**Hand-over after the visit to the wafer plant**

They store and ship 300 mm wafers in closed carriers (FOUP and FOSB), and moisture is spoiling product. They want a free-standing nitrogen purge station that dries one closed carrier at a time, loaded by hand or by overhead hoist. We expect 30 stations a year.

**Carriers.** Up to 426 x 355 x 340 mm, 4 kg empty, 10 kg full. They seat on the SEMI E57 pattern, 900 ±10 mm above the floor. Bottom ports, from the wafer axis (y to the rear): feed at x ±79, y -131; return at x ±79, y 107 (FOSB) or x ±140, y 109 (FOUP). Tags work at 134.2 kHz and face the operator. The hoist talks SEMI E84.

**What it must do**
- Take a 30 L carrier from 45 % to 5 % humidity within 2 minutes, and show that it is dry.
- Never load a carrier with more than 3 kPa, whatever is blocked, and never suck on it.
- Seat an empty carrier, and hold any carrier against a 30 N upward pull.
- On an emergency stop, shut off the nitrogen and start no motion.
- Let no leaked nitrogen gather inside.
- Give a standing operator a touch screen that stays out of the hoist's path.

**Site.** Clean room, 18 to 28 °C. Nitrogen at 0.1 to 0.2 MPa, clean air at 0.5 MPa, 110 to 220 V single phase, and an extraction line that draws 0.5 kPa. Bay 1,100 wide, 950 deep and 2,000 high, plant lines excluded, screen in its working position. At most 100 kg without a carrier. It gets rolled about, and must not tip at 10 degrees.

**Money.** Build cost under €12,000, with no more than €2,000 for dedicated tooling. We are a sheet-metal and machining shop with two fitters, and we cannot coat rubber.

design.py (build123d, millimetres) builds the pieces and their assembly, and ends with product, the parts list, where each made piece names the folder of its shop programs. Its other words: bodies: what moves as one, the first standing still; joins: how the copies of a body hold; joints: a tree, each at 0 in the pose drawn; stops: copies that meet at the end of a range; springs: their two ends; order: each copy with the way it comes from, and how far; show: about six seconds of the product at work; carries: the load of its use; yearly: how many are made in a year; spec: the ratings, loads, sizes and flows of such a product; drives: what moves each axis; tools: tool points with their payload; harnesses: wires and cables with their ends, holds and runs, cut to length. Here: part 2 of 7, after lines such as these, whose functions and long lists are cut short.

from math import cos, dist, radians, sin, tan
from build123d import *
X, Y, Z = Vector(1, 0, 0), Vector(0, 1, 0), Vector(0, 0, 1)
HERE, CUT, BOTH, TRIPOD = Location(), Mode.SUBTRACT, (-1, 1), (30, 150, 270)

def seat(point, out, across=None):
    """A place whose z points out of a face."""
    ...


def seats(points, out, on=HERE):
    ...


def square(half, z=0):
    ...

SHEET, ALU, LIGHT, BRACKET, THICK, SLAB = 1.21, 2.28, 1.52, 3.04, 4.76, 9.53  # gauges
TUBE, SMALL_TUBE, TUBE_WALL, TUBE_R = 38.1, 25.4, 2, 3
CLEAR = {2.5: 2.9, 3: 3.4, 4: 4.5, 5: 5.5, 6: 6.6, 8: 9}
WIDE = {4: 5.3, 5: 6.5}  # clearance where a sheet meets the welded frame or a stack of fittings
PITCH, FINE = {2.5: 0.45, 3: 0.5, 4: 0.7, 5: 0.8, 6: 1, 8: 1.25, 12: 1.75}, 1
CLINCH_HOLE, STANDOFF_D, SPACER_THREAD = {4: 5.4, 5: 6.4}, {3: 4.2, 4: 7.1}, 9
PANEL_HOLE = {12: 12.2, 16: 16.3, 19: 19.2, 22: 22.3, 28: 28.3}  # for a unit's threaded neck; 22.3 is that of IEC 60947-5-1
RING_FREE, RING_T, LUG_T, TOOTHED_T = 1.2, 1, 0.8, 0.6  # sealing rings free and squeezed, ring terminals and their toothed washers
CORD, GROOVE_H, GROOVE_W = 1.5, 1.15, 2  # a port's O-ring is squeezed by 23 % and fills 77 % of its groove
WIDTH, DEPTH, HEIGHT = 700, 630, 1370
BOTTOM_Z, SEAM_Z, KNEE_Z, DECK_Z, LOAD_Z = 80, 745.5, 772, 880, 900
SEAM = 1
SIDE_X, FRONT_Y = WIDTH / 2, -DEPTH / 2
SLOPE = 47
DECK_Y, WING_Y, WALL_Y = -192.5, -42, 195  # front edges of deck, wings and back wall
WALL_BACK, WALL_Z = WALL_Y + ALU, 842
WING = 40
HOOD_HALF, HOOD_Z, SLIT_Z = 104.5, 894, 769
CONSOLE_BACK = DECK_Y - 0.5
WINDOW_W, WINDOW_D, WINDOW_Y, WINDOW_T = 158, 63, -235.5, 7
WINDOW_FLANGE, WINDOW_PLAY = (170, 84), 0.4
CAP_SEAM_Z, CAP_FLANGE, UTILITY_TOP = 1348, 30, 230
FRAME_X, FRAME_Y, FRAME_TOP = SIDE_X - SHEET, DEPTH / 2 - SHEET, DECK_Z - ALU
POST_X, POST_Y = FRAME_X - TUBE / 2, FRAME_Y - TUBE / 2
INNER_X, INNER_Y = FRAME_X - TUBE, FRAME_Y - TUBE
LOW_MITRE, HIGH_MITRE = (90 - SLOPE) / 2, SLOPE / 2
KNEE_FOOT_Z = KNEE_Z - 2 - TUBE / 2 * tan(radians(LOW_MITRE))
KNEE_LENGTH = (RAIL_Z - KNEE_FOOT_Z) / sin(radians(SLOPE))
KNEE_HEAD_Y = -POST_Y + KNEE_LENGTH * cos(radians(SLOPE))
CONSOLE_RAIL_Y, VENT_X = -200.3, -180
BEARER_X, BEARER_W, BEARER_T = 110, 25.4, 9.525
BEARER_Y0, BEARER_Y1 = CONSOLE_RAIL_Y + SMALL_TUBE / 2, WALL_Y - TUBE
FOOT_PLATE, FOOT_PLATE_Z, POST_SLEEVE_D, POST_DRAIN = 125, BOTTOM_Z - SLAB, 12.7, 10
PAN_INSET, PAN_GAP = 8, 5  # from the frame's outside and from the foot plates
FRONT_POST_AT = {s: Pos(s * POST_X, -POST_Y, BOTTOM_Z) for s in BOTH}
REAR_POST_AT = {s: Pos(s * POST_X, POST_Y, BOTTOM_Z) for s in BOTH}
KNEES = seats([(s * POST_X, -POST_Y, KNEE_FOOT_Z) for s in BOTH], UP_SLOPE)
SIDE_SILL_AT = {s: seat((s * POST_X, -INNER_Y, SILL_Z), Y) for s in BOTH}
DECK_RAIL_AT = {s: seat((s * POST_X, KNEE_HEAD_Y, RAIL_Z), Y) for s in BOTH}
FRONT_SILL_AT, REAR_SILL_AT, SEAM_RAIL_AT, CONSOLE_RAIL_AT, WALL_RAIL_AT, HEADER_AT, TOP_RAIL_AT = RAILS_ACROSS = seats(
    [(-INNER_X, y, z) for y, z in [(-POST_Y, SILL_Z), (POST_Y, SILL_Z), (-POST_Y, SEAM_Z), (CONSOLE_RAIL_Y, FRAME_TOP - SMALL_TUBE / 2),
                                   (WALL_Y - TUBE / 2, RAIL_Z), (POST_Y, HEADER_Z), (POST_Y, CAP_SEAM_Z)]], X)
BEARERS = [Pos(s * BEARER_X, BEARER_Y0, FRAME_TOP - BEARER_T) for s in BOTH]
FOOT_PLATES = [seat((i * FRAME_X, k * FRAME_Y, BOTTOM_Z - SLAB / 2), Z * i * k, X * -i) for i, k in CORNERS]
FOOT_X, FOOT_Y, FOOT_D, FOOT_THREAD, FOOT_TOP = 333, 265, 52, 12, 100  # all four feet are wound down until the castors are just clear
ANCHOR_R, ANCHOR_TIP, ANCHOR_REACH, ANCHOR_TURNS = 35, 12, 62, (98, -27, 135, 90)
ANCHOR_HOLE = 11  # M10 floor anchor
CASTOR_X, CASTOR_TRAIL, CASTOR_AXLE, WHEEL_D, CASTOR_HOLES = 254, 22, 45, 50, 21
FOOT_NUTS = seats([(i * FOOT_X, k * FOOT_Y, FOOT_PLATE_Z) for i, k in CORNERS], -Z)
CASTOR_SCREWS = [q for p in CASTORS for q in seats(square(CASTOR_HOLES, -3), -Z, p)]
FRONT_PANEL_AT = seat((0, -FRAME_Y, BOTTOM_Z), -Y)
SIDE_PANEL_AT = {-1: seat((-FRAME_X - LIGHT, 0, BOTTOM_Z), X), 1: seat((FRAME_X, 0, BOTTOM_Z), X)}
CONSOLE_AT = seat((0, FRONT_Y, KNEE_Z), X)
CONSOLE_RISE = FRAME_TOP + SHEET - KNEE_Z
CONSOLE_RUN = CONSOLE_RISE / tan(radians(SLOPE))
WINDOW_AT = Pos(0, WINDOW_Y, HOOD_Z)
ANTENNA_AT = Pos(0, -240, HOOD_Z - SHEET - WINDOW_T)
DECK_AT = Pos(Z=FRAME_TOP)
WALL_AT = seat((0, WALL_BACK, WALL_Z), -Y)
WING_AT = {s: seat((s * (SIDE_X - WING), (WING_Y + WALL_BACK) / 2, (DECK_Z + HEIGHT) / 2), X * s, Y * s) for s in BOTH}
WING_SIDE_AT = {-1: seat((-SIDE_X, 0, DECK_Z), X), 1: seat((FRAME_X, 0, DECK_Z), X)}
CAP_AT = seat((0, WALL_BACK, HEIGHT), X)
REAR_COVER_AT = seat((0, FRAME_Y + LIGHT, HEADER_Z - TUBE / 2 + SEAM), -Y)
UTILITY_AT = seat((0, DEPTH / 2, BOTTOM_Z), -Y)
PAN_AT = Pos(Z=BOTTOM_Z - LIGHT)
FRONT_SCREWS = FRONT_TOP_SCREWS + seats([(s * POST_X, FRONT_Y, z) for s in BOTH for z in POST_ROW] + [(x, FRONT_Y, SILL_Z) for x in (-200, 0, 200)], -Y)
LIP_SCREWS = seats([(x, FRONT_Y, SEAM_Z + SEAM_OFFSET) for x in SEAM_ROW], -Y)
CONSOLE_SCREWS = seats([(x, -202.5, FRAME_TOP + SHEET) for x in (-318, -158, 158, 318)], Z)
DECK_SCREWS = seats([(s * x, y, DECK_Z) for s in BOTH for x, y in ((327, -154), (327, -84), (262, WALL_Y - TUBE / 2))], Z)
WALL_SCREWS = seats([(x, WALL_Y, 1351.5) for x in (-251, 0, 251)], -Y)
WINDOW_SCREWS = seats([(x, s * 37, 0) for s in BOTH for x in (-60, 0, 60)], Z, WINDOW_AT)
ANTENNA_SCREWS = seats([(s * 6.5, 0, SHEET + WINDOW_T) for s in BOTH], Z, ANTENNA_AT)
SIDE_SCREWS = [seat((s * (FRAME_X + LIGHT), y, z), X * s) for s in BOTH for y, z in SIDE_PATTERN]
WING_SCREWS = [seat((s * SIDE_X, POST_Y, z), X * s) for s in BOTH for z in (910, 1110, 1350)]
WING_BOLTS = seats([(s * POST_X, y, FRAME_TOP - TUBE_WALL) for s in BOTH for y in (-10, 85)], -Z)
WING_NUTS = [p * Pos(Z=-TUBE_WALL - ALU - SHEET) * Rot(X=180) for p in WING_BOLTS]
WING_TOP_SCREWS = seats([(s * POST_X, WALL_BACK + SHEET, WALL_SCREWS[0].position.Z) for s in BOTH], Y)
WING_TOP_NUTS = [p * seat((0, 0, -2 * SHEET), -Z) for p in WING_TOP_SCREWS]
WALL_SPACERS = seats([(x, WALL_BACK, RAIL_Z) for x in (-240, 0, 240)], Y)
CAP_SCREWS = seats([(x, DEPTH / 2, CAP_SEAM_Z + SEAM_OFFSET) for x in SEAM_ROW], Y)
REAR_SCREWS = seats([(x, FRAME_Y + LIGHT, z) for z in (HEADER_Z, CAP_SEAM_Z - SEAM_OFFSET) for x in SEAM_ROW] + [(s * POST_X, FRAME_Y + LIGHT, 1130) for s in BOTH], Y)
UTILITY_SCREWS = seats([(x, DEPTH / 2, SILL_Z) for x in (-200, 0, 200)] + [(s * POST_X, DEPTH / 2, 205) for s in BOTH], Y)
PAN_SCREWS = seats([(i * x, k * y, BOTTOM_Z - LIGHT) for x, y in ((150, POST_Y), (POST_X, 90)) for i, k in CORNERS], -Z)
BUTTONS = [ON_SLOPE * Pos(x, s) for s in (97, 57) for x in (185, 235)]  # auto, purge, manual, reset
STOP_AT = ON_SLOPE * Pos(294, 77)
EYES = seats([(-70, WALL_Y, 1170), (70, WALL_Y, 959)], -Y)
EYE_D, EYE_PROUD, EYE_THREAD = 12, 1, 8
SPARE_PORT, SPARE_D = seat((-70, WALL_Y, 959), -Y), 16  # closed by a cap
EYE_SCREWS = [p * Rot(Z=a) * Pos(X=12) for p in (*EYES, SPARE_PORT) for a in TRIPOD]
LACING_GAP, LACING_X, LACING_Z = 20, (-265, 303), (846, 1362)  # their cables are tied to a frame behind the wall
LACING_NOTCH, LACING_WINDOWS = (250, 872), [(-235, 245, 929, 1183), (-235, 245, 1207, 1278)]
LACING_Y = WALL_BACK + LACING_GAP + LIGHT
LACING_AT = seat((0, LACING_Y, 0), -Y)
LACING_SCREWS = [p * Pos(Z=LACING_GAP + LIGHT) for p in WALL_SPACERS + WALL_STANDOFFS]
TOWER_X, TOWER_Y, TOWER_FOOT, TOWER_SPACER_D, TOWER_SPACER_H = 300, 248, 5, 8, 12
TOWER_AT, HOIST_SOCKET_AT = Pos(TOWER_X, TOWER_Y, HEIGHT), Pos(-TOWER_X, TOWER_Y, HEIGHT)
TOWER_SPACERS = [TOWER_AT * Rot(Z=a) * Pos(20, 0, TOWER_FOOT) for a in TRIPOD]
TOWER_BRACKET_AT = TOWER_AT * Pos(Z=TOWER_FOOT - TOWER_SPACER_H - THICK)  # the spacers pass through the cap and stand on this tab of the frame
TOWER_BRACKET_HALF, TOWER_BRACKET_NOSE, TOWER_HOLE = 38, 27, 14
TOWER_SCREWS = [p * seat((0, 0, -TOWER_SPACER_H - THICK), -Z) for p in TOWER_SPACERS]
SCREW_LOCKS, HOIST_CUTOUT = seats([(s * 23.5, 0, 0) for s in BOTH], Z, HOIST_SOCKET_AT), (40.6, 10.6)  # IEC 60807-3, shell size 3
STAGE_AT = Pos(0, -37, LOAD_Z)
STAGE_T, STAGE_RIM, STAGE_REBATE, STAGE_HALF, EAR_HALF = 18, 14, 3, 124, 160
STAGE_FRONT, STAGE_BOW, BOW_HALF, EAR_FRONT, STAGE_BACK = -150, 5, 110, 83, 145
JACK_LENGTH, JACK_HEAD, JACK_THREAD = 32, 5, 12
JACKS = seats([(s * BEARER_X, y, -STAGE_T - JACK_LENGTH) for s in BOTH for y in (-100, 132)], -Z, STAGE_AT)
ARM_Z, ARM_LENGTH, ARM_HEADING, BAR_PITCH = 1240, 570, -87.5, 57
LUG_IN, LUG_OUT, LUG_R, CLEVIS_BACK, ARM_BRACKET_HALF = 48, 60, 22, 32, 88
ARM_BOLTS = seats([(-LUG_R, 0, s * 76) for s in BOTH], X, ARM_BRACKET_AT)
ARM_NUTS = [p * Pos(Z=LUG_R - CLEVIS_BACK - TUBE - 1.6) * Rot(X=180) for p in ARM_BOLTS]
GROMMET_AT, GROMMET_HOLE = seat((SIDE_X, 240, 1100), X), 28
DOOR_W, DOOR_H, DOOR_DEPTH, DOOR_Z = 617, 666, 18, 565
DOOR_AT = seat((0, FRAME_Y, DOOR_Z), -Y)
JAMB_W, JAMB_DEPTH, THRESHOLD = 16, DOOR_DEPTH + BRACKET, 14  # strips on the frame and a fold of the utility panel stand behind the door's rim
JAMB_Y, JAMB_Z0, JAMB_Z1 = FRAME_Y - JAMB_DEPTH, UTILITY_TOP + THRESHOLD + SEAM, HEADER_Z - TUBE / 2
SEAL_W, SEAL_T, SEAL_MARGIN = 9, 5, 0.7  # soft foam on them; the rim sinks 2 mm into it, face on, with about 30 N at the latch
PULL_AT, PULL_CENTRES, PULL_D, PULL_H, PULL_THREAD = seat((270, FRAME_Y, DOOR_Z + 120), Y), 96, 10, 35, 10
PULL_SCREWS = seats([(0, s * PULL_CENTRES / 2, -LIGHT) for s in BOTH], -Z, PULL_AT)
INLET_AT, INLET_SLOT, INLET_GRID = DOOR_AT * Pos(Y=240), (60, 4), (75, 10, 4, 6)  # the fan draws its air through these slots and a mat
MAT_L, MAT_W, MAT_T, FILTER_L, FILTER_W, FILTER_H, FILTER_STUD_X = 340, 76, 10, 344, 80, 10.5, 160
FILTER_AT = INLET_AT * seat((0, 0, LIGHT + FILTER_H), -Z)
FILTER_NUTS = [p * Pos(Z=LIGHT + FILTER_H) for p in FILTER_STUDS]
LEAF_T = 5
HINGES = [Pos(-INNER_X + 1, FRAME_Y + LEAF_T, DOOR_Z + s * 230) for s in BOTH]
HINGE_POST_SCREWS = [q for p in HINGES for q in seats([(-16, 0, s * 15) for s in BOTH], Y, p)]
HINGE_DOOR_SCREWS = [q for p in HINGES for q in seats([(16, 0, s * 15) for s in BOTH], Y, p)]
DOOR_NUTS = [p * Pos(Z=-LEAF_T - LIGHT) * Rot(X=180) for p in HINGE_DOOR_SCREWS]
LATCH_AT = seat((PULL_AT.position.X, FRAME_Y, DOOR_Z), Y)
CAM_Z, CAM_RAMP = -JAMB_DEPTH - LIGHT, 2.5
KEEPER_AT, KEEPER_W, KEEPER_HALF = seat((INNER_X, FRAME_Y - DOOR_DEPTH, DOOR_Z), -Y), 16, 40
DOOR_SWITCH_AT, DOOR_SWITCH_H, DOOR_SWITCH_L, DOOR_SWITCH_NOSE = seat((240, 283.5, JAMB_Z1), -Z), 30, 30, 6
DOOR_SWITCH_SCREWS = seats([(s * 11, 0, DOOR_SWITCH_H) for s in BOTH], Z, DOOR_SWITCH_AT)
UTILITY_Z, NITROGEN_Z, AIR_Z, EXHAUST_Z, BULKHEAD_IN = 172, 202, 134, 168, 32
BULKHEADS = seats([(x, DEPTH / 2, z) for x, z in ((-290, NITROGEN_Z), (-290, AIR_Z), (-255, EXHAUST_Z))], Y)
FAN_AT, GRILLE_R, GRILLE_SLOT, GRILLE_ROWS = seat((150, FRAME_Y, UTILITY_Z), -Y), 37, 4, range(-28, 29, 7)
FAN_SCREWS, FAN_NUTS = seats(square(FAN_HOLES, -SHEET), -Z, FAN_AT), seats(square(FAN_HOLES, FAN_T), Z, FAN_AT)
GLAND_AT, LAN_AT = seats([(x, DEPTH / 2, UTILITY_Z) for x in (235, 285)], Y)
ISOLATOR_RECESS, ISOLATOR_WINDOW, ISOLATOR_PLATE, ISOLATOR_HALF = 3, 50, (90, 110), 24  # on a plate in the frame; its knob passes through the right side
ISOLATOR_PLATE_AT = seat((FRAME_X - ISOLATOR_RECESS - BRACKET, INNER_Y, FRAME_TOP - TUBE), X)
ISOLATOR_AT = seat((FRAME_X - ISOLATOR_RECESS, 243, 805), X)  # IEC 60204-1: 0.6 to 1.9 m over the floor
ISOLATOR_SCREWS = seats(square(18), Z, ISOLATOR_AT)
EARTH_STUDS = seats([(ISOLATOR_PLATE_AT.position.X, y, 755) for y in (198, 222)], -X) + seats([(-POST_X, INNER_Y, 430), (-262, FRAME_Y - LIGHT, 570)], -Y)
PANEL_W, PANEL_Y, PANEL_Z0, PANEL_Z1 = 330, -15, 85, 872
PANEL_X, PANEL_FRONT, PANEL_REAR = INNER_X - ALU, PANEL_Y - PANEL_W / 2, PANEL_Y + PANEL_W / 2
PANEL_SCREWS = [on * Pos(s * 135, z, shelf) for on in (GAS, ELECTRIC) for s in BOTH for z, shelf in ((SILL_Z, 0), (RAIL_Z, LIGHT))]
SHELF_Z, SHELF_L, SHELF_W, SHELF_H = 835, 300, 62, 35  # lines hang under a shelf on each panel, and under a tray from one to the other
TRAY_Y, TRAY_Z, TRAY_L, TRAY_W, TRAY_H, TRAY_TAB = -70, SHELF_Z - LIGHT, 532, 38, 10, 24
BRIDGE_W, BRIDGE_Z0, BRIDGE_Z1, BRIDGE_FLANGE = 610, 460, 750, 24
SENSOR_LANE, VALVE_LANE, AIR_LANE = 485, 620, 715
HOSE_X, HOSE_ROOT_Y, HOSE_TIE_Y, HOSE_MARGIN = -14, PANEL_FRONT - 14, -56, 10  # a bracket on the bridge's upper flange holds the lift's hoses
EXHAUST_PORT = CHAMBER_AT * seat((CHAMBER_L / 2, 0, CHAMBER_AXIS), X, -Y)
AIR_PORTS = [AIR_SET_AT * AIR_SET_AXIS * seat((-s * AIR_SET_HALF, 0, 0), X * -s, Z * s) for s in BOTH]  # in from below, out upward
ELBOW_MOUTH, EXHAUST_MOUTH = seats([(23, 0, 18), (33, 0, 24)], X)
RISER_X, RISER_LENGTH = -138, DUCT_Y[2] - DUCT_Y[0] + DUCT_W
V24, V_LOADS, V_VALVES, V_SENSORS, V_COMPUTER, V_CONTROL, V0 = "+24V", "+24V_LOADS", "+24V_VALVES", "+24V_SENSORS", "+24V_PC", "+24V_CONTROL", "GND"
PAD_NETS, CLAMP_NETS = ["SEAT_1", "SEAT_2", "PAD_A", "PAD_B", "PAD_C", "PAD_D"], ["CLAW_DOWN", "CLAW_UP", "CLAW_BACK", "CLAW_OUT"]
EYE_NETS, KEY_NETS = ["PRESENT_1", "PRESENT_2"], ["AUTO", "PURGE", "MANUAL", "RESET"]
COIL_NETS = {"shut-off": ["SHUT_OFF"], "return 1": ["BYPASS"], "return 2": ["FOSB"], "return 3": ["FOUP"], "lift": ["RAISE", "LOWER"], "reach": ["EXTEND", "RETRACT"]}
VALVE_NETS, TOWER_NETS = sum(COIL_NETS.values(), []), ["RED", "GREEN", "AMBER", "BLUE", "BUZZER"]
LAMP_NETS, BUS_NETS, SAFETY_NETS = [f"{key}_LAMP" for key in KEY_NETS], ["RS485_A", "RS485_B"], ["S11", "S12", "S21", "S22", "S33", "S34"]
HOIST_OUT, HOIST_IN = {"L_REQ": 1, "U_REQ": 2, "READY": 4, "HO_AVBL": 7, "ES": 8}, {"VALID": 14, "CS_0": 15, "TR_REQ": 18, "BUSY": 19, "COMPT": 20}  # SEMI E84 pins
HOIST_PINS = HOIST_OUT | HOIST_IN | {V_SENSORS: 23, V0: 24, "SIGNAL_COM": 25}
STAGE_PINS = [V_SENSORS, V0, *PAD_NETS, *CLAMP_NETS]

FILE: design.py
INTERFACE_PLUGS = {  # J1 onward: kind, x, y, turn, nets
    "supply": ("edge", 62, -62, 0, [V24, V0]), "safety": ("edge", -70, -62, 0, [*SAFETY_NETS, V_LOADS, V_VALVES]),
    "inputs": ("IDC", -26, -50, 90, [*(f"{n}_IN" for n in HOIST_IN), *EYE_NETS, *PAD_NETS, *CLAMP_NETS, *KEY_NETS, "VALVES_LIVE", *4 * [V0]]),
    "outputs": ("IDC", 18, -50, 90, [*(f"{n}_ON" for n in (*HOIST_OUT, *TOWER_NETS, *LAMP_NETS, *VALVE_NETS)), *4 * [V0]]),
    "valves": ("XH", 96, -38, 90, [net for coils in COIL_NETS.values() for net in (V_VALVES, *coils)] + [None]),
    "buttons": ("XH", 96, 12, 90, [net for pair in zip(KEY_NETS, LAMP_NETS) for net in (V_LOADS, *pair)] + SAFETY_NETS[4:]),
    "stop": ("XH", 96, 46, 90, ["S11", "LOOP_1", "S21", "LOOP_2"]), "door": ("XH", -88, 56, 0, ["LOOP_1", "S12", "LOOP_2", "S22", None]),
    "tower": ("XH", -64, 56, 0, [V_LOADS, *TOWER_NETS]),
    "eye 1": ("XH", -24, 56, 0, [V_SENSORS, V0, EYE_NETS[0]]), "eye 2": ("PH", -8, 56, 0, [V_SENSORS, V0, EYE_NETS[1]]), "stage": ("PH", 58, 56, 0, STAGE_PINS),
    "computer": ("screw", -96, 34, 90, [V_COMPUTER, V0]), "fan": ("XH", -96, -45, 90, [V_LOADS, V0]), "hoist": ("XH", 20, 56, 0, list(HOIST_PINS))}
STAGE_PLUGS = {"stage": ("PH", 15, -70, 0, STAGE_PINS), "lift": ("PH", -70, 28, 0, [V_SENSORS, V0, *CLAMP_NETS[:2]]),
               "reach": ("PH", -76, 8, 0, [V_SENSORS, V0, *CLAMP_NETS[2:], None])}


# ---------------------------------------------------------------- cable ties
def lane(name, on, start, out, along, count=1, pitch=0):
    """A row of ties on a face of a copy, each with x along the bundle."""
    return {f"{name} {k + 1}": (on, seat(Vector(start) + along * pitch * k, out, along)) for k in range(count)}


TIE_SLOT, TIE_BRIDGE, MOUNT_H = (7, 3.5), 4, 5
LARGE_SLOTS = dict.fromkeys(("shelf", "drop", "to valves"), (10, 6))  # for the bundle of four return hoses
EDGE_Y, EXHAUST_Y, COIL_Y, RISER_Y, UNDER_RAIL = PANEL_REAR - 13, (EXHAUST_PORT * EXHAUST_MOUTH).position.Y, 50, PANEL_Y - RISER_X, (WALL_Y - 25, FRAME_TOP - TUBE)
VALVE_X, SHIELD_X, COAX_X, MONITOR_X, FLANGE_X = 245, 262, 272, 290, PANEL_X + 18
CORD_X, MAINS_X, IN_DUCT = 324, 335.5, 21  # the lanes up to the isolator and down from it; a bundle's height in a duct
WALL_LANES = 918, 1195, 1290
TIE_SLOTS = {  # the tie passes through two slots in the sheet
    **lane("inlet", "Gas panel-1", (-PANEL_X, EDGE_Y, NITROGEN_Z - 34), X, Y),
    **lane("vent", "Gas panel-1", (-PANEL_X, EDGE_Y, EXHAUST_Z - 17), X, -Y),
    **lane("exhaust", "Gas panel-1", (-PANEL_X, EXHAUST_Y, 255), X, Z),
    **lane("air in", "Gas panel-1", (-PANEL_X, EDGE_Y, AIR_Z), X, -Y, 2, 97),
    **lane("air up", "Gas panel-1", (-PANEL_X, (AIR_PORTS[1] * ELBOW_MOUTH).position.Y, 360), X, Z, 3, 145),
    **lane("shut-off", "Gas panel-1", (-PANEL_X, COIL_Y, 460), X, Z),
    **lane("drop", "Gas panel-1", (-PANEL_X, 52, 762), X, -Z),
    **lane("to valves", "Gas panel-1", (-PANEL_X, -22, 688), X, -Y, 2, 44),
    **lane("shelf", "Lacing shelf-1", (-282, PANEL_Y + 135, SHELF_Z), -Z, -Y),
    **lane("plugs", "Lacing shelf-2", (SHIELD_X, PANEL_Y + 80, SHELF_Z), -Z, Y, 2, 60),
    **lane("feeds", "Stage tray-1", (-225, TRAY_Y, TRAY_Z), -Z, X, 4, 75),
    **lane("stage", "Stage tray-1", (75, TRAY_Y, TRAY_Z), -Z, X, 3, 75),
    **lane("air", "Cable bridge-1", (-235, PANEL_FRONT, AIR_LANE), Y, X, 2, 100),
    **lane("valves", "Cable bridge-1", (-190, PANEL_FRONT, VALVE_LANE), Y, X, 6, 82),
    **lane("valves up", "Cable bridge-1", (VALVE_X, PANEL_FRONT, 670), Y, Z),
    **lane("feed probe", "Cable bridge-1", (-270, PANEL_FRONT, 620), Y, -Z, 2, 85),
    **lane("probes", "Cable bridge-1", (-222, PANEL_FRONT, SENSOR_LANE), Y, X, 5, 92),
    **lane("coax", "Cable bridge-1", (COAX_X, PANEL_FRONT, 735), Y, -Z, 3, 85),
    **lane("data", "Electric panel-1", (PANEL_X, RISER_Y, 770), -X, -Z, 2, 120),
    **lane("flange", "Electric panel-1", (FLANGE_X, PANEL_REAR, 200), Y, Z, 5, 108),
    **lane("lift", "Hose bracket-1", (HOSE_X, HOSE_TIE_Y, BRIDGE_Z1), -Z, Y),
    **lane("wall", "Lacing frame-1", (SHIELD_X, LACING_Y, 882), Y, Z, 4, 123),
    **lane("monitor", "Lacing frame-1", (MONITOR_X, LACING_Y, 882), Y, Z, 2, 135),
    **lane("low", "Lacing frame-1", (225, LACING_Y, WALL_LANES[0]), Y, -X, 2, 95),
    **lane("middle", "Lacing frame-1", (225, LACING_Y, WALL_LANES[1]), Y, -X, 3, 115),
    **lane("high", "Lacing frame-1", (225, LACING_Y, WALL_LANES[2]), Y, -X, 5, 115)}
TIE_MOUNTS = {  # the tie passes through an adhesive mount
    **lane("cord", "Right rear post-1", (CORD_X, INNER_Y, 350), -Y, Z, 3, 125),
    **lane("isolator", "Right rear post-1", (MAINS_X, INNER_Y, 665), -Y, -Z, 5, 125),
    **lane("mains", "Base pan-1", (PANEL_X - IN_DUCT, 165, BOTTOM_Z), Z, -Y),
    **lane("fan lead", "Rear sill-1", (268, INNER_Y + 14, BOTTOM_Z + TUBE), Z, X),
    **lane("fan", "Right sill-1", (FLANGE_X, 215, BOTTOM_Z + TUBE), Z, -Y),
    **lane("returns", "Wall rail-1", (56, *UNDER_RAIL), -Z, -X, 5, 72),
    **lane("shield", "Wall rail-1", (SHIELD_X, *UNDER_RAIL), -Z, Y),
    **lane("computer", "Wall rail-1", (MONITOR_X, *UNDER_RAIL), -Z, Y),
    **lane("antenna", "Console rail-1", (130, CONSOLE_RAIL_Y, FRAME_TOP - SMALL_TUBE), -Z, X, 2, 115),
    **lane("console", "Cable bridge-1", (VALVE_X, PANEL_FRONT - 14, BRIDGE_Z1), Z, Y)}


# ================================================================ features, called inside BuildPart
def block(x0, x1, y0, y1, z0, z1, mode=Mode.ADD, at=HERE):
    with Locations(at * Pos((x0 + x1) / 2, (y0 + y1) / 2, (z0 + z1) / 2)):
        Box(abs(x1 - x0), abs(y1 - y0), abs(z1 - z0), mode=mode)


def rod(d, z0, z1, mode=Mode.ADD, at=HERE):
    with Locations(at * Pos(Z=(z0 + z1) / 2)):
        Cylinder(d / 2, abs(z1 - z0), mode=mode)


def outline(corners):
    """A sketch through corners (u, v) or (u, v, radius)."""
    with BuildSketch(mode=Mode.PRIVATE) as sketch:
        Polygon(*[c[:2] for c in corners], align=None)
        for c in corners:
            if len(c) > 2 and c[2]:
                fillet(sketch.vertices().sort_by_distance((c[0], c[1], 0))[0], c[2])
    return sketch.sketch


def oblong(x0, x1, y0, y1, r=0):
    return outline([(x0, y0, r), (x1, y0, r), (x1, y1, r), (x0, y1, r)])


def centred(w, h, r=0):
    return oblong(-w / 2, w / 2, -h / 2, h / 2, r)


def mirrored(right):
    """The corners of a symmetric outline, from those of its right half."""
    return right + [(-c[0], *c[1:]) for c in reversed(right)]


def prism(sketch, z0, z1, mode=Mode.ADD, at=HERE):
    extrude(at * Pos(Z=min(z0, z1)) * sketch, abs(z1 - z0), dir=Plane(at).z_dir, mode=mode)


def hexagon(flats, z0, z1, mode=Mode.ADD, at=HERE):
    r = flats / 2 / cos(radians(30))
    prism(outline([(r * cos(radians(a)), r * sin(radians(a))) for a in range(0, 360, 60)]), z0, z1, mode, at)


def turned(profile, mode=Mode.ADD, at=HERE):
    """Revolves (radius, z) corners about z."""
    revolve(at * Plane.XZ.location * outline(profile), Axis(at.position, Plane(at).z_dir), mode=mode)


def folded(path, t):
    """The section of a bent sheet: the metal lies left of the path; inside radius t."""
    points = [Vector(*p) for p in path]
    ways = [(b - a).normalized() for a, b in zip(points, points[1:])]
    near, far = [], []
    for p, a, b in zip(points, [ways[0]] + ways, ways + [ways[-1]]):
        q, turn = p + Z.cross(a + b) * t / (1 + a.dot(b)), a.cross(b).Z
        radii = (0, 0) if abs(turn) < 1e-6 else (2 * t, t) if turn > 0 else (t, 2 * t)
        near.append((p.X, p.Y, radii[0]))
        far.append((q.X, q.Y, radii[1]))
    return outline(near + far[::-1])


def tray(w, h, depth, sides, t):
    """A sheet on z = 0 with flanges folded up at the sides named by their angle, and relieved corners."""
    half = {0: w / 2, 90: h / 2, 180: w / 2, 270: h / 2}
    flat = {a: half[a] - 2 * t * (a in sides) for a in half}
    wide = {a: half[a] - (t + 0.2) * (a in sides) for a in half}
    block(-flat[180], flat[0], -flat[270], flat[90], 0, t)
    for a in sides:
        left, right = (a + 90) % 360, (a - 90) % 360
        prism(folded([(flat[a] - 1, 0), (half[a], 0), (half[a], depth)], t), -flat[left], flat[right], at=Rot(Z=a) * Plane.XZ.location)
        block(half[a] - t, half[a], -wide[right], wide[left], 3 * t, depth, at=Rot(Z=a))


def drill(places, d, depth, home=HERE):
    """Holes into the faces at these places, for a piece that stands at home."""
    with Locations(*[home.inverse() * p * Pos(Z=-depth / 2) for p in places]):
        Cylinder(d / 2, depth, mode=CUT)


def blind_hole(at, d, depth):
    turned([(0, 0), (d / 2, 0), (d / 2, -depth), (0, -depth - 0.3 * d)], CUT, at)


def core(d, pitch=None):
    """The tap drill; over 13 they come in steps of 0.5."""
    size = d - (pitch or PITCH[d]) + 0.001
    return size // 0.5 / 2 if size > 13 else round(size, 1 if d > 3 else 2)


def tap(places, d, depth, home=HERE, pitch=None, core_depth=None):
    """Blind threads; the tap drill goes two pitches further, or on into a gallery, and leaves its point."""
    r, floor = core(d, pitch) / 2, core_depth or depth + 2 * (pitch or PITCH[d])
    for p in places:
        turned([(0, 0), (d / 2, 0), (d / 2, -depth), (r, -depth), (r, -floor), (0, -floor - 0.6 * r)], CUT, home.inverse() * p)


def countersink(places, d, depth, home=HERE):
    """Clearance holes for ISO 10642 heads."""
    r = CLEAR[d] / 2
    for p in places:
        turned([(0, 0), (1.12 * d, 0), (r, r - 1.12 * d), (r, -depth), (0, -depth)], CUT, home.inverse() * p)


def arc_slot(radius, width, start, sweep, z0, z1):
    with BuildSketch(mode=Mode.PRIVATE) as slot:
        SlotArc(Edge.make_circle(radius, start_angle=0, end_angle=sweep), width)
    prism(slot.sketch, z0, z1, CUT, Rot(Z=start))


def tie_slots(copy, t, home):
    for name, (on, place) in TIE_SLOTS.items():
        if on == copy:
            long, wide = LARGE_SLOTS.get(name.rpartition(" ")[0], TIE_SLOT)
            with BuildSketch(mode=Mode.PRIVATE) as slots, GridLocations(0, TIE_BRIDGE + wide, 1, 2):
                SlotOverall(long, wide)
            prism(slots.sketch, -t, 0, CUT, home.inverse() * place)


def tube(length, size=TUBE, mitres=(0, 0)):
    """Square tube along z; a mitre shortens its +y side."""
    start, end = (size * tan(radians(m)) for m in mitres)
    prism(centred(size, size, TUBE_R), -size, length + size)
    prism(centred(size - 2 * TUBE_WALL, size - 2 * TUBE_WALL, TUBE_R - TUBE_WALL), -size, length + size, CUT)
    prism(outline([(-size, -start), (size, start), (size, length - end), (-size, length + end)]), -size, size, Mode.INTERSECT, Plane.YZ.location)


# ================================================================ standard parts
def make_button_screw(d, length):
    head, high = {6: 10.5}.get(d, 1.9 * d) / 2, 0.55 * d
    with BuildPart() as part:
        turned([(0, -length), (d / 2, -length), (d / 2, 0), (head, 0), (head, 0.15 * high), (0.75 * head, 0.72 * high, 0.5 * d), (0.42 * head, high), (0, high)])
        hexagon(0.6 * d, 0.3 * high, high, CUT)
    return part.part


def make_cap_screw(d, length):
    with BuildPart() as part:
        rod(d, -length, 0)
        rod(1.5 * d + 1, 0, d)
        hexagon(0.8 * d, 0.45 * d, d, CUT)
    return part.part


def make_sunk_screw(d, length):
    with BuildPart() as part:
        turned([(0, -length), (d / 2, -length), (d / 2, -0.62 * d), (1.12 * d, 0), (0, 0)])
        hexagon(0.6 * d, -0.4 * d, 0, CUT)
    return part.part


def make_hex_screw(d, length, flats):
    with BuildPart() as part:
        rod(d, -length, 0)
        hexagon(flats, 0, 0.7 * d)
    return part.part


def make_set_screw(d, length):
    with BuildPart() as part:
        rod(d, -length, 0)
        hexagon(d / 2, -d / 2, 0, CUT)
    return part.part


def make_nut(d, flats, high):
    with BuildPart() as part:
        hexagon(flats, 0, high)
        rod(d, 0, high, CUT)
    return part.part


def make_toothed_washer(d):
    """DIN 6797 A, pressed flat."""
    with BuildPart() as part:
        rod(2 * d, 0, TOOTHED_T)
        rod(d + 0.3, 0, TOOTHED_T, CUT)
        for a in range(0, 360, 45):
            block(0.75 * d, d + 1, -0.14 * d, 0.14 * d, 0, TOOTHED_T, CUT, Rot(Z=a))
    return part.part


def make_lock_nut(d, flats, steel, high):
    with BuildPart() as part:
        hexagon(flats, 0, steel)
        rod(flats - 1, steel, high)
        rod(d, 0, high, CUT)
    return part.part


def make_ring(bore, outside, high):
    """Washers, gaskets, plain bushes, studs and coil springs."""
    with BuildPart() as part:
        rod(outside, 0, high)
        if bore:
            rod(bore, 0, high, CUT)
    return part.part


def make_o_ring(thread):
    """For the stud of that thread."""
    with BuildPart() as part:
        Torus((round(thread) + CORD) / 2, CORD / 2)
    return part.part


def make_clip(groove, outside, high):
    with BuildPart() as part:
        rod(outside, 0, high)
        rod(groove, 0, high, CUT)
        block(0, outside, -0.42 * groove, 0.42 * groove, 0, high, CUT)
    return part.part


def make_spacer(d, flats, high, stud):
    with BuildPart() as part:
        hexagon(flats, 0, high)
        rod(d, -stud, 0)
        rod(d, high - SPACER_THREAD, high, CUT)
    return part.part


def make_knurled_nut():
    """DIN 466 M4."""
    with BuildPart() as part:
        turned([(2, 0), (4, 0), (4, 5.2), (8, 5.2), (8, 9.2), (2, 9.2)])
    return part.part


def make_clinch_nut(d):
    with BuildPart() as part:
        rod(CLINCH_HOLE[d], -0.9, 0)
        rod({4: 7.9, 5: 8.7}[d], 0, 2)
        rod(d, -0.9, 2, CUT)
    return part.part


# ================================================================ frame: MIG welded
RIVET_NUT_WALL, RIVET_NUT_HEAD, RIVET_NUT_GRIP = 1, 1.3, 4
FRAME_SCREWS = {
    4: CONSOLE_SCREWS + DECK_SCREWS + PAN_SCREWS + WALL_SPACERS + [p * Pos(Z=-DOOR_SWITCH_H) for p in DOOR_SWITCH_SCREWS],
    5: FRONT_SCREWS + LIP_SCREWS + SIDE_SCREWS + WING_SCREWS + CAP_SCREWS + REAR_SCREWS + UTILITY_SCREWS + PANEL_SCREWS + HINGE_POST_SCREWS}
KEY_HOLES = [p * Pos(Z=TUBE - TUBE_WALL) for p in WING_BOLTS]  # let the wings' screws and their key into the rail
WELD_VENTS = seats([(VENT_X, p.position.Y, p.position.Z - TUBE / 2) for p in RAILS_ACROSS], -Z)
# What enters, diameter, chamfer. The sheets' holes are drilled in the welded frame, through one template for each side of it;
# their rivet nuts are set in the bare steel, and plugged for coating.
TUBE_HOLES = [(ARM_BOLTS + ARM_NUTS, POST_SLEEVE_D + 0.1, 1.5), (FOOT_NUTS, FOOT_THREAD + 2, 0), (KEY_HOLES, 12, 0), (WELD_VENTS, 3, 0)]
FRAME_HOLES = [*[(screws, d + 2 * RIVET_NUT_WALL, RIVET_NUT_HEAD) for d, screws in FRAME_SCREWS.items()], (WING_NUTS, WIDE[5], 0)]
MEMBERS = {  # place, length, size, mitres
    **{f"{side} {name}": member for side, s in (("Left", -1), ("Right", 1)) for name, member in (
        ("front post", (FRONT_POST_AT[s], KNEE_FOOT_Z - BOTTOM_Z, TUBE, (0, LOW_MITRE))),
        ("rear post", (REAR_POST_AT[s], CAP_SEAM_Z + TUBE / 2 - BOTTOM_Z, TUBE, (0, 0))),
        ("sill", (SIDE_SILL_AT[s], 2 * INNER_Y, TUBE, (0, 0))),
        ("deck rail", (DECK_RAIL_AT[s], INNER_Y - KNEE_HEAD_Y, TUBE, (HIGH_MITRE, 0))))},
    **{name: (home, 2 * INNER_X, TUBE, (0, 0)) for name, home in (
        ("Front sill", FRONT_SILL_AT), ("Rear sill", REAR_SILL_AT), ("Seam rail", SEAM_RAIL_AT),
        ("Wall rail", WALL_RAIL_AT), ("Header rail", HEADER_AT), ("Top rail", TOP_RAIL_AT))},
    "Console rail": (CONSOLE_RAIL_AT, 2 * INNER_X, SMALL_TUBE, (0, 0)),
    "Knee": (KNEES[0], KNEE_LENGTH, TUBE, (LOW_MITRE, HIGH_MITRE)),
}


def on_wall(name, places):
    """Where the axes of these fasteners meet a member's wall, seen from the member."""
    home, length, size, _ = MEMBERS[name]
    for place in (home.inverse() * p for p in places):
        at, out = place.position, place.z_axis.direction
        above = at.dot(out) - size / 2
        if abs(out.Z) < 0.01 and 0 < at.Z < length and abs(at.dot(out.cross(Z))) < size / 2 and -0.01 < above < 12:
            yield place * Pos(Z=-above)


RIVET_NUTS = {d: [(name, MEMBERS[name][0] * p) for name in MEMBERS for p in on_wall(name, screws)] for d, screws in FRAME_SCREWS.items()}


def make_rivet_nut(d):
    """Its thin shank is crimped behind the tube's wall when it is set."""
    r, bore, end = d / 2 + RIVET_NUT_WALL, d / 2 + 0.2, -RIVET_NUT_GRIP - d - 0.5
    with BuildPart() as part:
        turned([(bore, 0), (r + RIVET_NUT_HEAD, 0), (r, -RIVET_NUT_HEAD), (r, end), (d / 2, end), (d / 2, -RIVET_NUT_GRIP), (bore, -RIVET_NUT_GRIP)])
    return part.part


def frame_member(name):
    """A sawn tube with the holes of all fasteners that enter it."""
    with BuildPart() as part:
        tube(*MEMBERS[name][1:])
        for places, d, chamfered in TUBE_HOLES + FRAME_HOLES:
            for p in on_wall(name, places):
                rod(d, -TUBE_WALL, 0, CUT, p)
                if chamfered:
                    turned([(0, 0), (d / 2 + chamfered, 0), (d / 2, -chamfered), (0, -chamfered)], CUT, p)
    return part.part


def make_left_front_post():
    return frame_member("Left front post")


def make_right_front_post():
    return frame_member("Right front post")


def make_left_rear_post():
    return frame_member("Left rear post")


def make_right_rear_post():
    return frame_member("Right rear post")


def make_left_sill():
    return frame_member("Left sill")


def make_right_sill():
    return frame_member("Right sill")


def make_left_deck_rail():
    return frame_member("Left deck rail")


def make_right_deck_rail():
    return frame_member("Right deck rail")


def make_front_sill():
    return frame_member("Front sill")


def make_rear_sill():
    return frame_member("Rear sill")


def make_seam_rail():
    return frame_member("Seam rail")


def make_console_rail():
    return frame_member("Console rail")


def make_wall_rail():
    return frame_member("Wall rail")


def make_header_rail():
    return frame_member("Header rail")


def make_top_rail():
    return frame_member("Top rail")


def make_knee():
    return frame_member("Knee")


def make_bearer():
    with BuildPart() as part:
        block(-BEARER_W / 2, BEARER_W / 2, 0, BEARER_Y1 - BEARER_Y0, 0, BEARER_T)
        drill(JACKS[:2], JACK_THREAD, JACK_LENGTH, BEARERS[0])
    return part.part


def make_foot_plate():
    with BuildPart() as part:
        prism(oblong(0, FOOT_PLATE, 0, FOOT_PLATE, TUBE_R), -SLAB / 2, SLAB / 2)
        drill(FOOT_NUTS[:1], FOOT_THREAD, SLAB, FOOT_PLATES[0])
        drill(CASTOR_SCREWS[:4], 6, 15, FOOT_PLATES[0])
        rod(POST_DRAIN, -SLAB, SLAB, CUT, Pos(TUBE / 2, TUBE / 2))
    return part.part


def make_post_sleeve():
    """Keeps the arm's bolts from crushing the post."""
    return make_ring(CLEAR[8], POST_SLEEVE_D, TUBE)


def make_tower_bracket():
    with BuildPart() as part:
        prism(outline(mirrored([(TOWER_BRACKET_HALF, -TOWER_BRACKET_NOSE, 10), (TOWER_BRACKET_HALF, INNER_Y - TOWER_Y)])), 0, THICK)
        rod(TOWER_HOLE + 4, 0, THICK, CUT)
        drill(TOWER_SCREWS, CLEAR[4], THICK, TOWER_BRACKET_AT)
    return part.part


def make_isolator_plate():
    wide, high = ISOLATOR_PLATE
    with BuildPart() as part:
        prism(outline([(0, -6), (-6, 0), (-wide, 0), (-wide, -high, 8), (0, -high)]), 0, BRACKET)  # one corner is clipped for the frame's seam
        drill([ISOLATOR_AT], PANEL_HOLE[22], BRACKET, ISOLATOR_PLATE_AT)
        drill(ISOLATOR_SCREWS, CLEAR[4], BRACKET, ISOLATOR_PLATE_AT)
    return part.part


def make_door_jamb():
    with BuildPart() as part:
        prism(centred(JAMB_W, JAMB_Z1 - JAMB_Z0), 0, LIGHT)
    return part.part


def make_door_lintel():
    with BuildPart() as part:
        prism(centred(2 * (INNER_X - JAMB_W) - SEAM, JAMB_W), 0, LIGHT)
    return part.part


def make_latch_keeper():
    with BuildPart() as part:
        prism(outline([(0, -KEEPER_HALF), (0, KEEPER_HALF), (-KEEPER_W, KEEPER_HALF, 4), (-KEEPER_W, -KEEPER_HALF, 4)]), 0, BRACKET)
    return part.part


# ================================================================ feet and castors
def make_anchor_plate():
    lean = (ANCHOR_R - ANCHOR_TIP) / ANCHOR_REACH
    rise = (1 - lean ** 2) ** 0.5
    flank = [(ANCHOR_R * lean, ANCHOR_R * rise), (ANCHOR_REACH + ANCHOR_TIP * lean, ANCHOR_TIP * rise)]
    with BuildPart() as part:
        rod(2 * ANCHOR_R, 0, THICK)
        rod(2 * ANCHOR_TIP, 0, THICK, at=Pos(ANCHOR_REACH))
        prism(outline([(x, -y) for x, y in flank] + flank[::-1]), 0, THICK)
        rod(ANCHOR_HOLE, 0, THICK, CUT, Pos(ANCHOR_REACH))
        countersink([Rot(X=180)], 5, THICK)
    return part.part


def make_levelling_foot():
    with BuildPart() as part:
        turned([(0, 0), (FOOT_D / 2, 0), (FOOT_D / 2, 14, 14), (8, 22), (0, 22)])
        hexagon(17, 22, 31)
        rod(FOOT_THREAD, 31, FOOT_TOP - THICK)
        rod(5, 0, 10, CUT)
    return part.part


def make_castor_plate():
    with BuildPart() as part:
        prism(centred(56, 56, 6), -3, 0)
        turned([(0, -3), (20, -3), (20, -8), (5, -8), (5, -14), (8, -14), (8, -16), (0, -16)])
        drill(seats(square(CASTOR_HOLES), Z), CLEAR[6], 3)
    return part.part


def make_castor_fork():
    axle = seat((-CASTOR_TRAIL, 0, -CASTOR_AXLE), Y)
    leg = outline([(16, -11), (-16, -11), (-CASTOR_TRAIL - 12, -24, 10), (-CASTOR_TRAIL - 11, -CASTOR_AXLE - 11, 10), (-CASTOR_TRAIL + 8, -CASTOR_AXLE - 11, 12)])
    with BuildPart() as part:
        rod(42, -13.9, -8)
        for s in BOTH:
            prism(leg, s * 11, s * 13.5, at=Plane.XZ.location)
            rod(12, s * 13.5, s * 15.5, at=axle)
        rod(8, -11, 11, at=axle)
        rod(10.1, -14, -8, CUT)
    return part.part


def make_castor_wheel():
    with BuildPart() as part:
        turned([(4.05, -10.8), (9, -10.8), (9, -10), (WHEEL_D / 2, -10, 4), (WHEEL_D / 2, 10, 4), (9, 10), (9, 10.8), (4.05, 10.8)])
    return part.part


# ================================================================ skin: cut edges are deburred by hand
def make_base_pan():
    x, y, side, edge = FRAME_X - FOOT_PLATE - PAN_GAP, FRAME_Y - FOOT_PLATE - PAN_GAP, FRAME_X - PAN_INSET, FRAME_Y - PAN_INSET
    with BuildPart() as part:
        prism(outline(mirrored([(*corner, 3) for corner in ((x, -edge), (x, -y), (side, -y), (side, y), (x, y), (x, edge))])), 0, LIGHT)
        drill(PAN_SCREWS, WIDE[4], LIGHT, PAN_AT)
    return part.part


def make_front_panel():
    with BuildPart() as part:
        prism(oblong(-SIDE_X, SIDE_X, 0, SEAM_Z - SEAM / 2 - BOTTOM_Z, 1), 0, SHEET)
        drill(FRONT_SCREWS, WIDE[5], SHEET, FRONT_PANEL_AT)
    return part.part


def side_panel(side):
    edge, knee, top = FRAME_Y - 0.2, KNEE_Z - 1 - BOTTOM_Z, FRAME_TOP - 0.2 - BOTTOM_Z
    with BuildPart() as part:
        prism(outline([(-edge, 0), (edge, 0), (edge, top + ALU), (WALL_Y + 0.5, top + ALU), (WALL_Y + 0.5, top),
                       ((top - knee) / tan(radians(SLOPE)) - edge, top), (-edge, knee)]), 0, LIGHT)
        drill(SIDE_SCREWS, WIDE[5], LIGHT, SIDE_PANEL_AT[side])
        if side > 0:
            rod(ISOLATOR_WINDOW, 0, LIGHT, CUT, SIDE_PANEL_AT[side].inverse() * ISOLATOR_AT * Pos(Z=ISOLATOR_RECESS))
    return part.part


def make_left_side_panel():
    return side_panel(-1)


def make_right_side_panel():
    return side_panel(1)


def make_console():
    """One blank: a lip, two slopes and, between two slits, the hood. x runs back, y up, z across."""
    lip, back, hood = SEAM_Z + SEAM / 2 - KNEE_Z, CONSOLE_BACK - FRONT_Y, HOOD_Z - KNEE_Z
    with BuildPart() as part:
        for s in BOTH:
            prism(folded([(back, CONSOLE_RISE), (CONSOLE_RUN, CONSOLE_RISE), (0, 0), (0, lip)], SHEET), s * HOOD_HALF, s * SIDE_X)
        prism(folded([(back, hood), (0, hood), (0, lip)], SHEET), SHEET - HOOD_HALF, HOOD_HALF - SHEET)
        block(0, SHEET, lip, SLIT_Z - KNEE_Z, -HOOD_HALF, HOOD_HALF)
        prism(centred(WINDOW_W + WINDOW_PLAY, WINDOW_D + WINDOW_PLAY, 0.6), -SHEET, 0, CUT, CONSOLE_AT.inverse() * WINDOW_AT)
        for places, d in ((LIP_SCREWS, WIDE[5]), (CONSOLE_SCREWS, WIDE[4]), (WINDOW_SCREWS, CLEAR[3]), (BUTTONS, PANEL_HOLE[19]), ([STOP_AT], PANEL_HOLE[22])):
            drill(places, d, SHEET + 1, CONSOLE_AT)
    return part.part


def make_hood_cheek():
    back, hood, under = CONSOLE_BACK - FRONT_Y, HOOD_Z - KNEE_Z, CONSOLE_RISE - SHEET
    with BuildPart() as part:
        prism(outline([(0, -1), (SHEET, -1), (CONSOLE_RUN + 1, under), (back, under), (back, hood), (0, hood, 2 * SHEET)]), 0, SHEET)
    return part.part


def make_antenna_window():
    with BuildPart() as part:
        prism(centred(WINDOW_W, WINDOW_D, 0.5), -SHEET, 0)
        prism(centred(*WINDOW_FLANGE, 3), -SHEET - WINDOW_T, -SHEET)
        drill(WINDOW_SCREWS, 3, SHEET + WINDOW_T, WINDOW_AT)
        countersink(ANTENNA_SCREWS, 3, SHEET + WINDOW_T, WINDOW_AT)
    return part.part


def make_antenna():
    with BuildPart() as part:
        prism(centred(70, 26, 4), -14, 0)
        rod(7, 35, 43, at=seat((0, 0, -7), X))
        drill(ANTENNA_SCREWS, 3, 18, ANTENNA_AT)
    return part.part

def make_deck():
    x, ear = STAGE_HALF - 5, EAR_HALF - 4
    with BuildPart() as part:
        prism(oblong(-SIDE_X, SIDE_X, DECK_Y, WALL_Y, 1), 0, ALU)
        prism(outline(mirrored([(x, STAGE_FRONT + 4, 6), (x, EAR_FRONT + 9, 3), (ear, EAR_FRONT + 9, 12), (ear, STAGE_BACK - 4, 6)])),
              0, ALU, CUT, Pos(Y=STAGE_AT.position.Y))  # under the stage
        drill(DECK_SCREWS, WIDE[4], ALU, DECK_AT)
        drill(WING_BOLTS, WIDE[5], 45, DECK_AT)
    return part.part


def make_back_wall():
    half = SIDE_X - WING - SEAM
    with BuildPart() as part:
        prism(oblong(-half, half, 0, HEIGHT - WALL_Z, 1), 0, ALU)
        drill(WALL_SCREWS + WALL_SPACERS, WIDE[4], 5, WALL_AT)
        drill(EYES, PANEL_HOLE[EYE_D], ALU, WALL_AT)
        drill(EYE_SCREWS, CLEAR[2.5], ALU, WALL_AT)
        drill([SPARE_PORT], PANEL_HOLE[SPARE_D], ALU, WALL_AT)
    return part.part


def make_lacing_frame():
    (left, right), (low, high), (x, z) = LACING_X, LACING_Z, LACING_NOTCH
    with BuildPart() as part:
        prism(outline([(*corner, 4) for corner in ((left, low), (x, low), (x, z), (right, z), (right, high), (left, high))]), 0, LIGHT)
        for window in LACING_WINDOWS:
            prism(oblong(*window, 12), 0, LIGHT, CUT)
        drill(LACING_SCREWS, WIDE[4], LIGHT, LACING_AT)
        tie_slots("Lacing frame-1", LIGHT, LACING_AT)
    return part.part


def make_right_wing_shell():
    with BuildPart() as part:
        tray(WALL_BACK - WING_Y, HEIGHT - DECK_Z, WING - SHEET, (0, 90, 180, 270), SHEET)
        drill(WING_TOP_NUTS[1:], CLINCH_HOLE[4], SHEET, WING_AT[1])
        drill(WING_NUTS[2:], CLINCH_HOLE[5], SHEET, WING_AT[1])
    return part.part


def make_left_wing_shell():
    with BuildPart() as part:
        add(make_right_wing_shell())
        mirror(about=Plane.YZ, mode=Mode.REPLACE)
    return part.part


def wing_side(side):
    home = WING_SIDE_AT[side]
    with BuildPart() as part:
        prism(oblong(WING_Y, DEPTH / 2, 0, HEIGHT - DECK_Z, 1), 0, SHEET)
        drill(WING_SCREWS, WIDE[5], SHEET, home)
        if side > 0:
            prism(centred(2 * LUG_R + 2, 2 * ARM_BRACKET_HALF + 2, 1), 0, SHEET, CUT, Pos(POST_Y, ARM_Z - DECK_Z))  # the arm bears on the post
            drill([GROMMET_AT], GROMMET_HOLE, SHEET, home)
    return part.part


def make_left_wing_side():
    return wing_side(-1)


def make_right_wing_side():
    return wing_side(1)


def make_tower_cap():
    back = DEPTH / 2 - WALL_BACK
    with BuildPart() as part:
        prism(folded([(back, CAP_SEAM_Z + SEAM / 2 - HEIGHT), (back, 0), (0, 0), (0, -CAP_FLANGE)], SHEET), SEAM - FRAME_X, FRAME_X - SEAM)
        drill(WALL_SCREWS, STANDOFF_D[4], ALU + SHEET, CAP_AT)
        drill(TOWER_SPACERS, TOWER_SPACER_D + 1, TOWER_FOOT + SHEET, CAP_AT)
        for places, d in ((CAP_SCREWS, WIDE[5]), (WING_TOP_SCREWS, WIDE[4]), ([TOWER_AT], TOWER_HOLE + 1), (SCREW_LOCKS, CLEAR[3])):
            drill(places, d, SHEET, CAP_AT)
        prism(centred(*HOIST_CUTOUT, 2), -SHEET, 0, CUT, CAP_AT.inverse() * HOIST_SOCKET_AT)
    return part.part


def make_rear_cover():
    with BuildPart() as part:
        prism(oblong(SEAM - FRAME_X, FRAME_X - SEAM, 0, CAP_SEAM_Z - SEAM / 2 - REAR_COVER_AT.position.Z, 1), 0, LIGHT)
        drill(REAR_SCREWS, WIDE[5], LIGHT, REAR_COVER_AT)
    return part.part


def make_utility_panel():
    top, half, deep = UTILITY_TOP - BOTTOM_Z, DOOR_W / 2, DEPTH / 2 - JAMB_Y
    with BuildPart() as part:
        prism(oblong(-SIDE_X, SIDE_X, 0, top, 1), 0, SHEET)
        block(-half - 1.5, half + 1.5, top - 4, top, 0, SHEET, CUT)  # bend reliefs
        prism(folded([(top - 5, 0), (top, 0), (top, deep), (top + THRESHOLD, deep)], SHEET), -half, half, at=Plane.YZ.location)
        for places, d in ((UTILITY_SCREWS, WIDE[5]), (FAN_SCREWS, CLEAR[4]), (BULKHEADS[:2] + [GLAND_AT], PANEL_HOLE[16]),
                          ([LAN_AT], PANEL_HOLE[22]), (BULKHEADS[2:], PANEL_HOLE[28])):
            drill(places, d, SHEET, UTILITY_AT)
        for y in GRILLE_ROWS:
            prism(centred(round(2 * (GRILLE_R ** 2 - y ** 2) ** 0.5), GRILLE_SLOT, 1.5), -SHEET, 0, CUT, UTILITY_AT.inverse() * FAN_AT * Pos(Y=y))
    return part.part


def make_grommet():
    r = GROMMET_HOLE / 2
    with BuildPart() as part:
        turned([(r - 4, 2.5, 1), (r + 3, 2.5, 1), (r + 3, 0), (r, 0), (r, -SHEET), (r + 1.5, -SHEET), (r, -4), (r - 4, -4, 1)])
    return part.part


# ================================================================ rear door
def make_door():
    with BuildPart() as part:
        tray(DOOR_W, DOOR_H, DOOR_DEPTH, (0, 90, 180, 270), LIGHT)
        with BuildSketch(), Locations(DOOR_AT.inverse() * INLET_AT), GridLocations(*INLET_GRID):
            SlotOverall(*INLET_SLOT)
        extrude(amount=LIGHT, mode=CUT)
        drill(FILTER_NUTS, 4, LIGHT + FILTER_H, DOOR_AT)
        drill(DOOR_NUTS, CLINCH_HOLE[5], LIGHT, DOOR_AT)
        drill(PULL_SCREWS, CLEAR[4], LIGHT, DOOR_AT)
        drill([LATCH_AT], PANEL_HOLE[22], LIGHT, DOOR_AT)
        drill(EARTH_STUDS[3:], 5, LIGHT, DOOR_AT)
    return part.part


def make_door_seal():
    wide, high = DOOR_W + 2 * SEAL_MARGIN, DOOR_H + 2 * SEAL_MARGIN
    with BuildPart() as part:
        prism(centred(wide, high), JAMB_DEPTH - SEAL_T, JAMB_DEPTH)
        prism(centred(wide - 2 * SEAL_W, high - 2 * SEAL_W), 0, JAMB_DEPTH, CUT)
        block(0, wide, -KEEPER_HALF, KEEPER_HALF, 0, JAMB_DEPTH, CUT)
    return part.part


def make_door_pull():
    half = PULL_CENTRES / 2
    with BuildPart() as part:
        with BuildLine(Plane.YZ) as bow:
            FilletPolyline((-half, 0), (-half, PULL_H), (half, PULL_H), (half, 0), radius=1.5 * PULL_D)
        with BuildSketch(), Locations((0, -half)):
            Circle(PULL_D / 2)
        sweep(path=bow.line)
        drill(PULL_SCREWS, 4, LIGHT + PULL_THREAD, PULL_AT)
    return part.part


def make_filter_mat():
    with BuildPart() as part:
        prism(centred(MAT_L, MAT_W), LIGHT, LIGHT + MAT_T)
        drill(FILTER_NUTS, CLEAR[4], FILTER_H, INLET_AT)
    return part.part


def make_filter_frame():
    pitch, _, columns, _ = INLET_GRID
    with BuildPart() as part:
        tray(FILTER_L, FILTER_W, FILTER_H, (0, 90, 180, 270), LIGHT)
        with BuildSketch(), GridLocations(pitch, 0, columns, 1):
            RectangleRounded(INLET_SLOT[0], INLET_SLOT[0], 5)
        extrude(amount=LIGHT, mode=CUT)
        drill(FILTER_NUTS, CLEAR[4], LIGHT, FILTER_AT)
    return part.part


def make_post_leaf():
    with BuildPart() as part:
        block(-25, 0, -LEAF_T, 0, -25, 25)
        rod(2 * LEAF_T - 0.2, -25, 25)
        block(-LEAF_T - 0.2, 6, -6, 6, -8, 8.2, CUT)
        rod(5, -9, 9)
        block(-LEAF_T, 0, -LEAF_T, 0.4 - LEAF_T, -25, 25, CUT)
        countersink(HINGE_POST_SCREWS[:2], 5, LEAF_T, HINGES[0])
    return part.part


def make_door_leaf():
    with BuildPart() as part:
        block(LEAF_T + 0.2, 25, -LEAF_T, 0, -25, 25)
        block(0, 6, 0.4 - LEAF_T, 0, -8, 8)
        rod(2 * LEAF_T - 0.2, -8, 8)
        rod(5.1, -8, 8, CUT)
        countersink(HINGE_DOOR_SCREWS[:2], 5, LEAF_T, HINGES[0])
    return part.part


def quarter_turn_seat(top, depth, pin=2):
    """Bore and stop groove of a unit that turns by 90 degrees."""
    rod(8.1, top - depth, top, CUT)
    arc_slot(7.5, 3.1, 0, 90, top - pin - 0.5, top)


def quarter_turn_stem(top, depth, pin=2):
    rod(8, top - depth, top)
    rod(3, top - pin, top, at=Pos(7.5))


def make_latch_housing():
    with BuildPart() as part:
        turned([(0, 4), (13, 4), (14, 3), (14, 0), (11, 0), (11, CAM_Z + 0.1), (0, CAM_Z + 0.1)])
        quarter_turn_seat(4, 30)
    return part.part


def make_latch_knob():
    with BuildPart() as part:
        rod(22, 4, 9)
        prism(centred(7, 38, 3), 9, 24)
        rod(16, 9, 25)  # lock barrel and keyway
        block(-1, 1, -4, 4, 12, 25, CUT)
        quarter_turn_stem(4, 4 - CAM_Z)
        prism(centred(6, 6, 1), CAM_Z - 3.8, CAM_Z)
        rod(4, CAM_Z - 4, CAM_Z + 6, CUT)
    return part.part
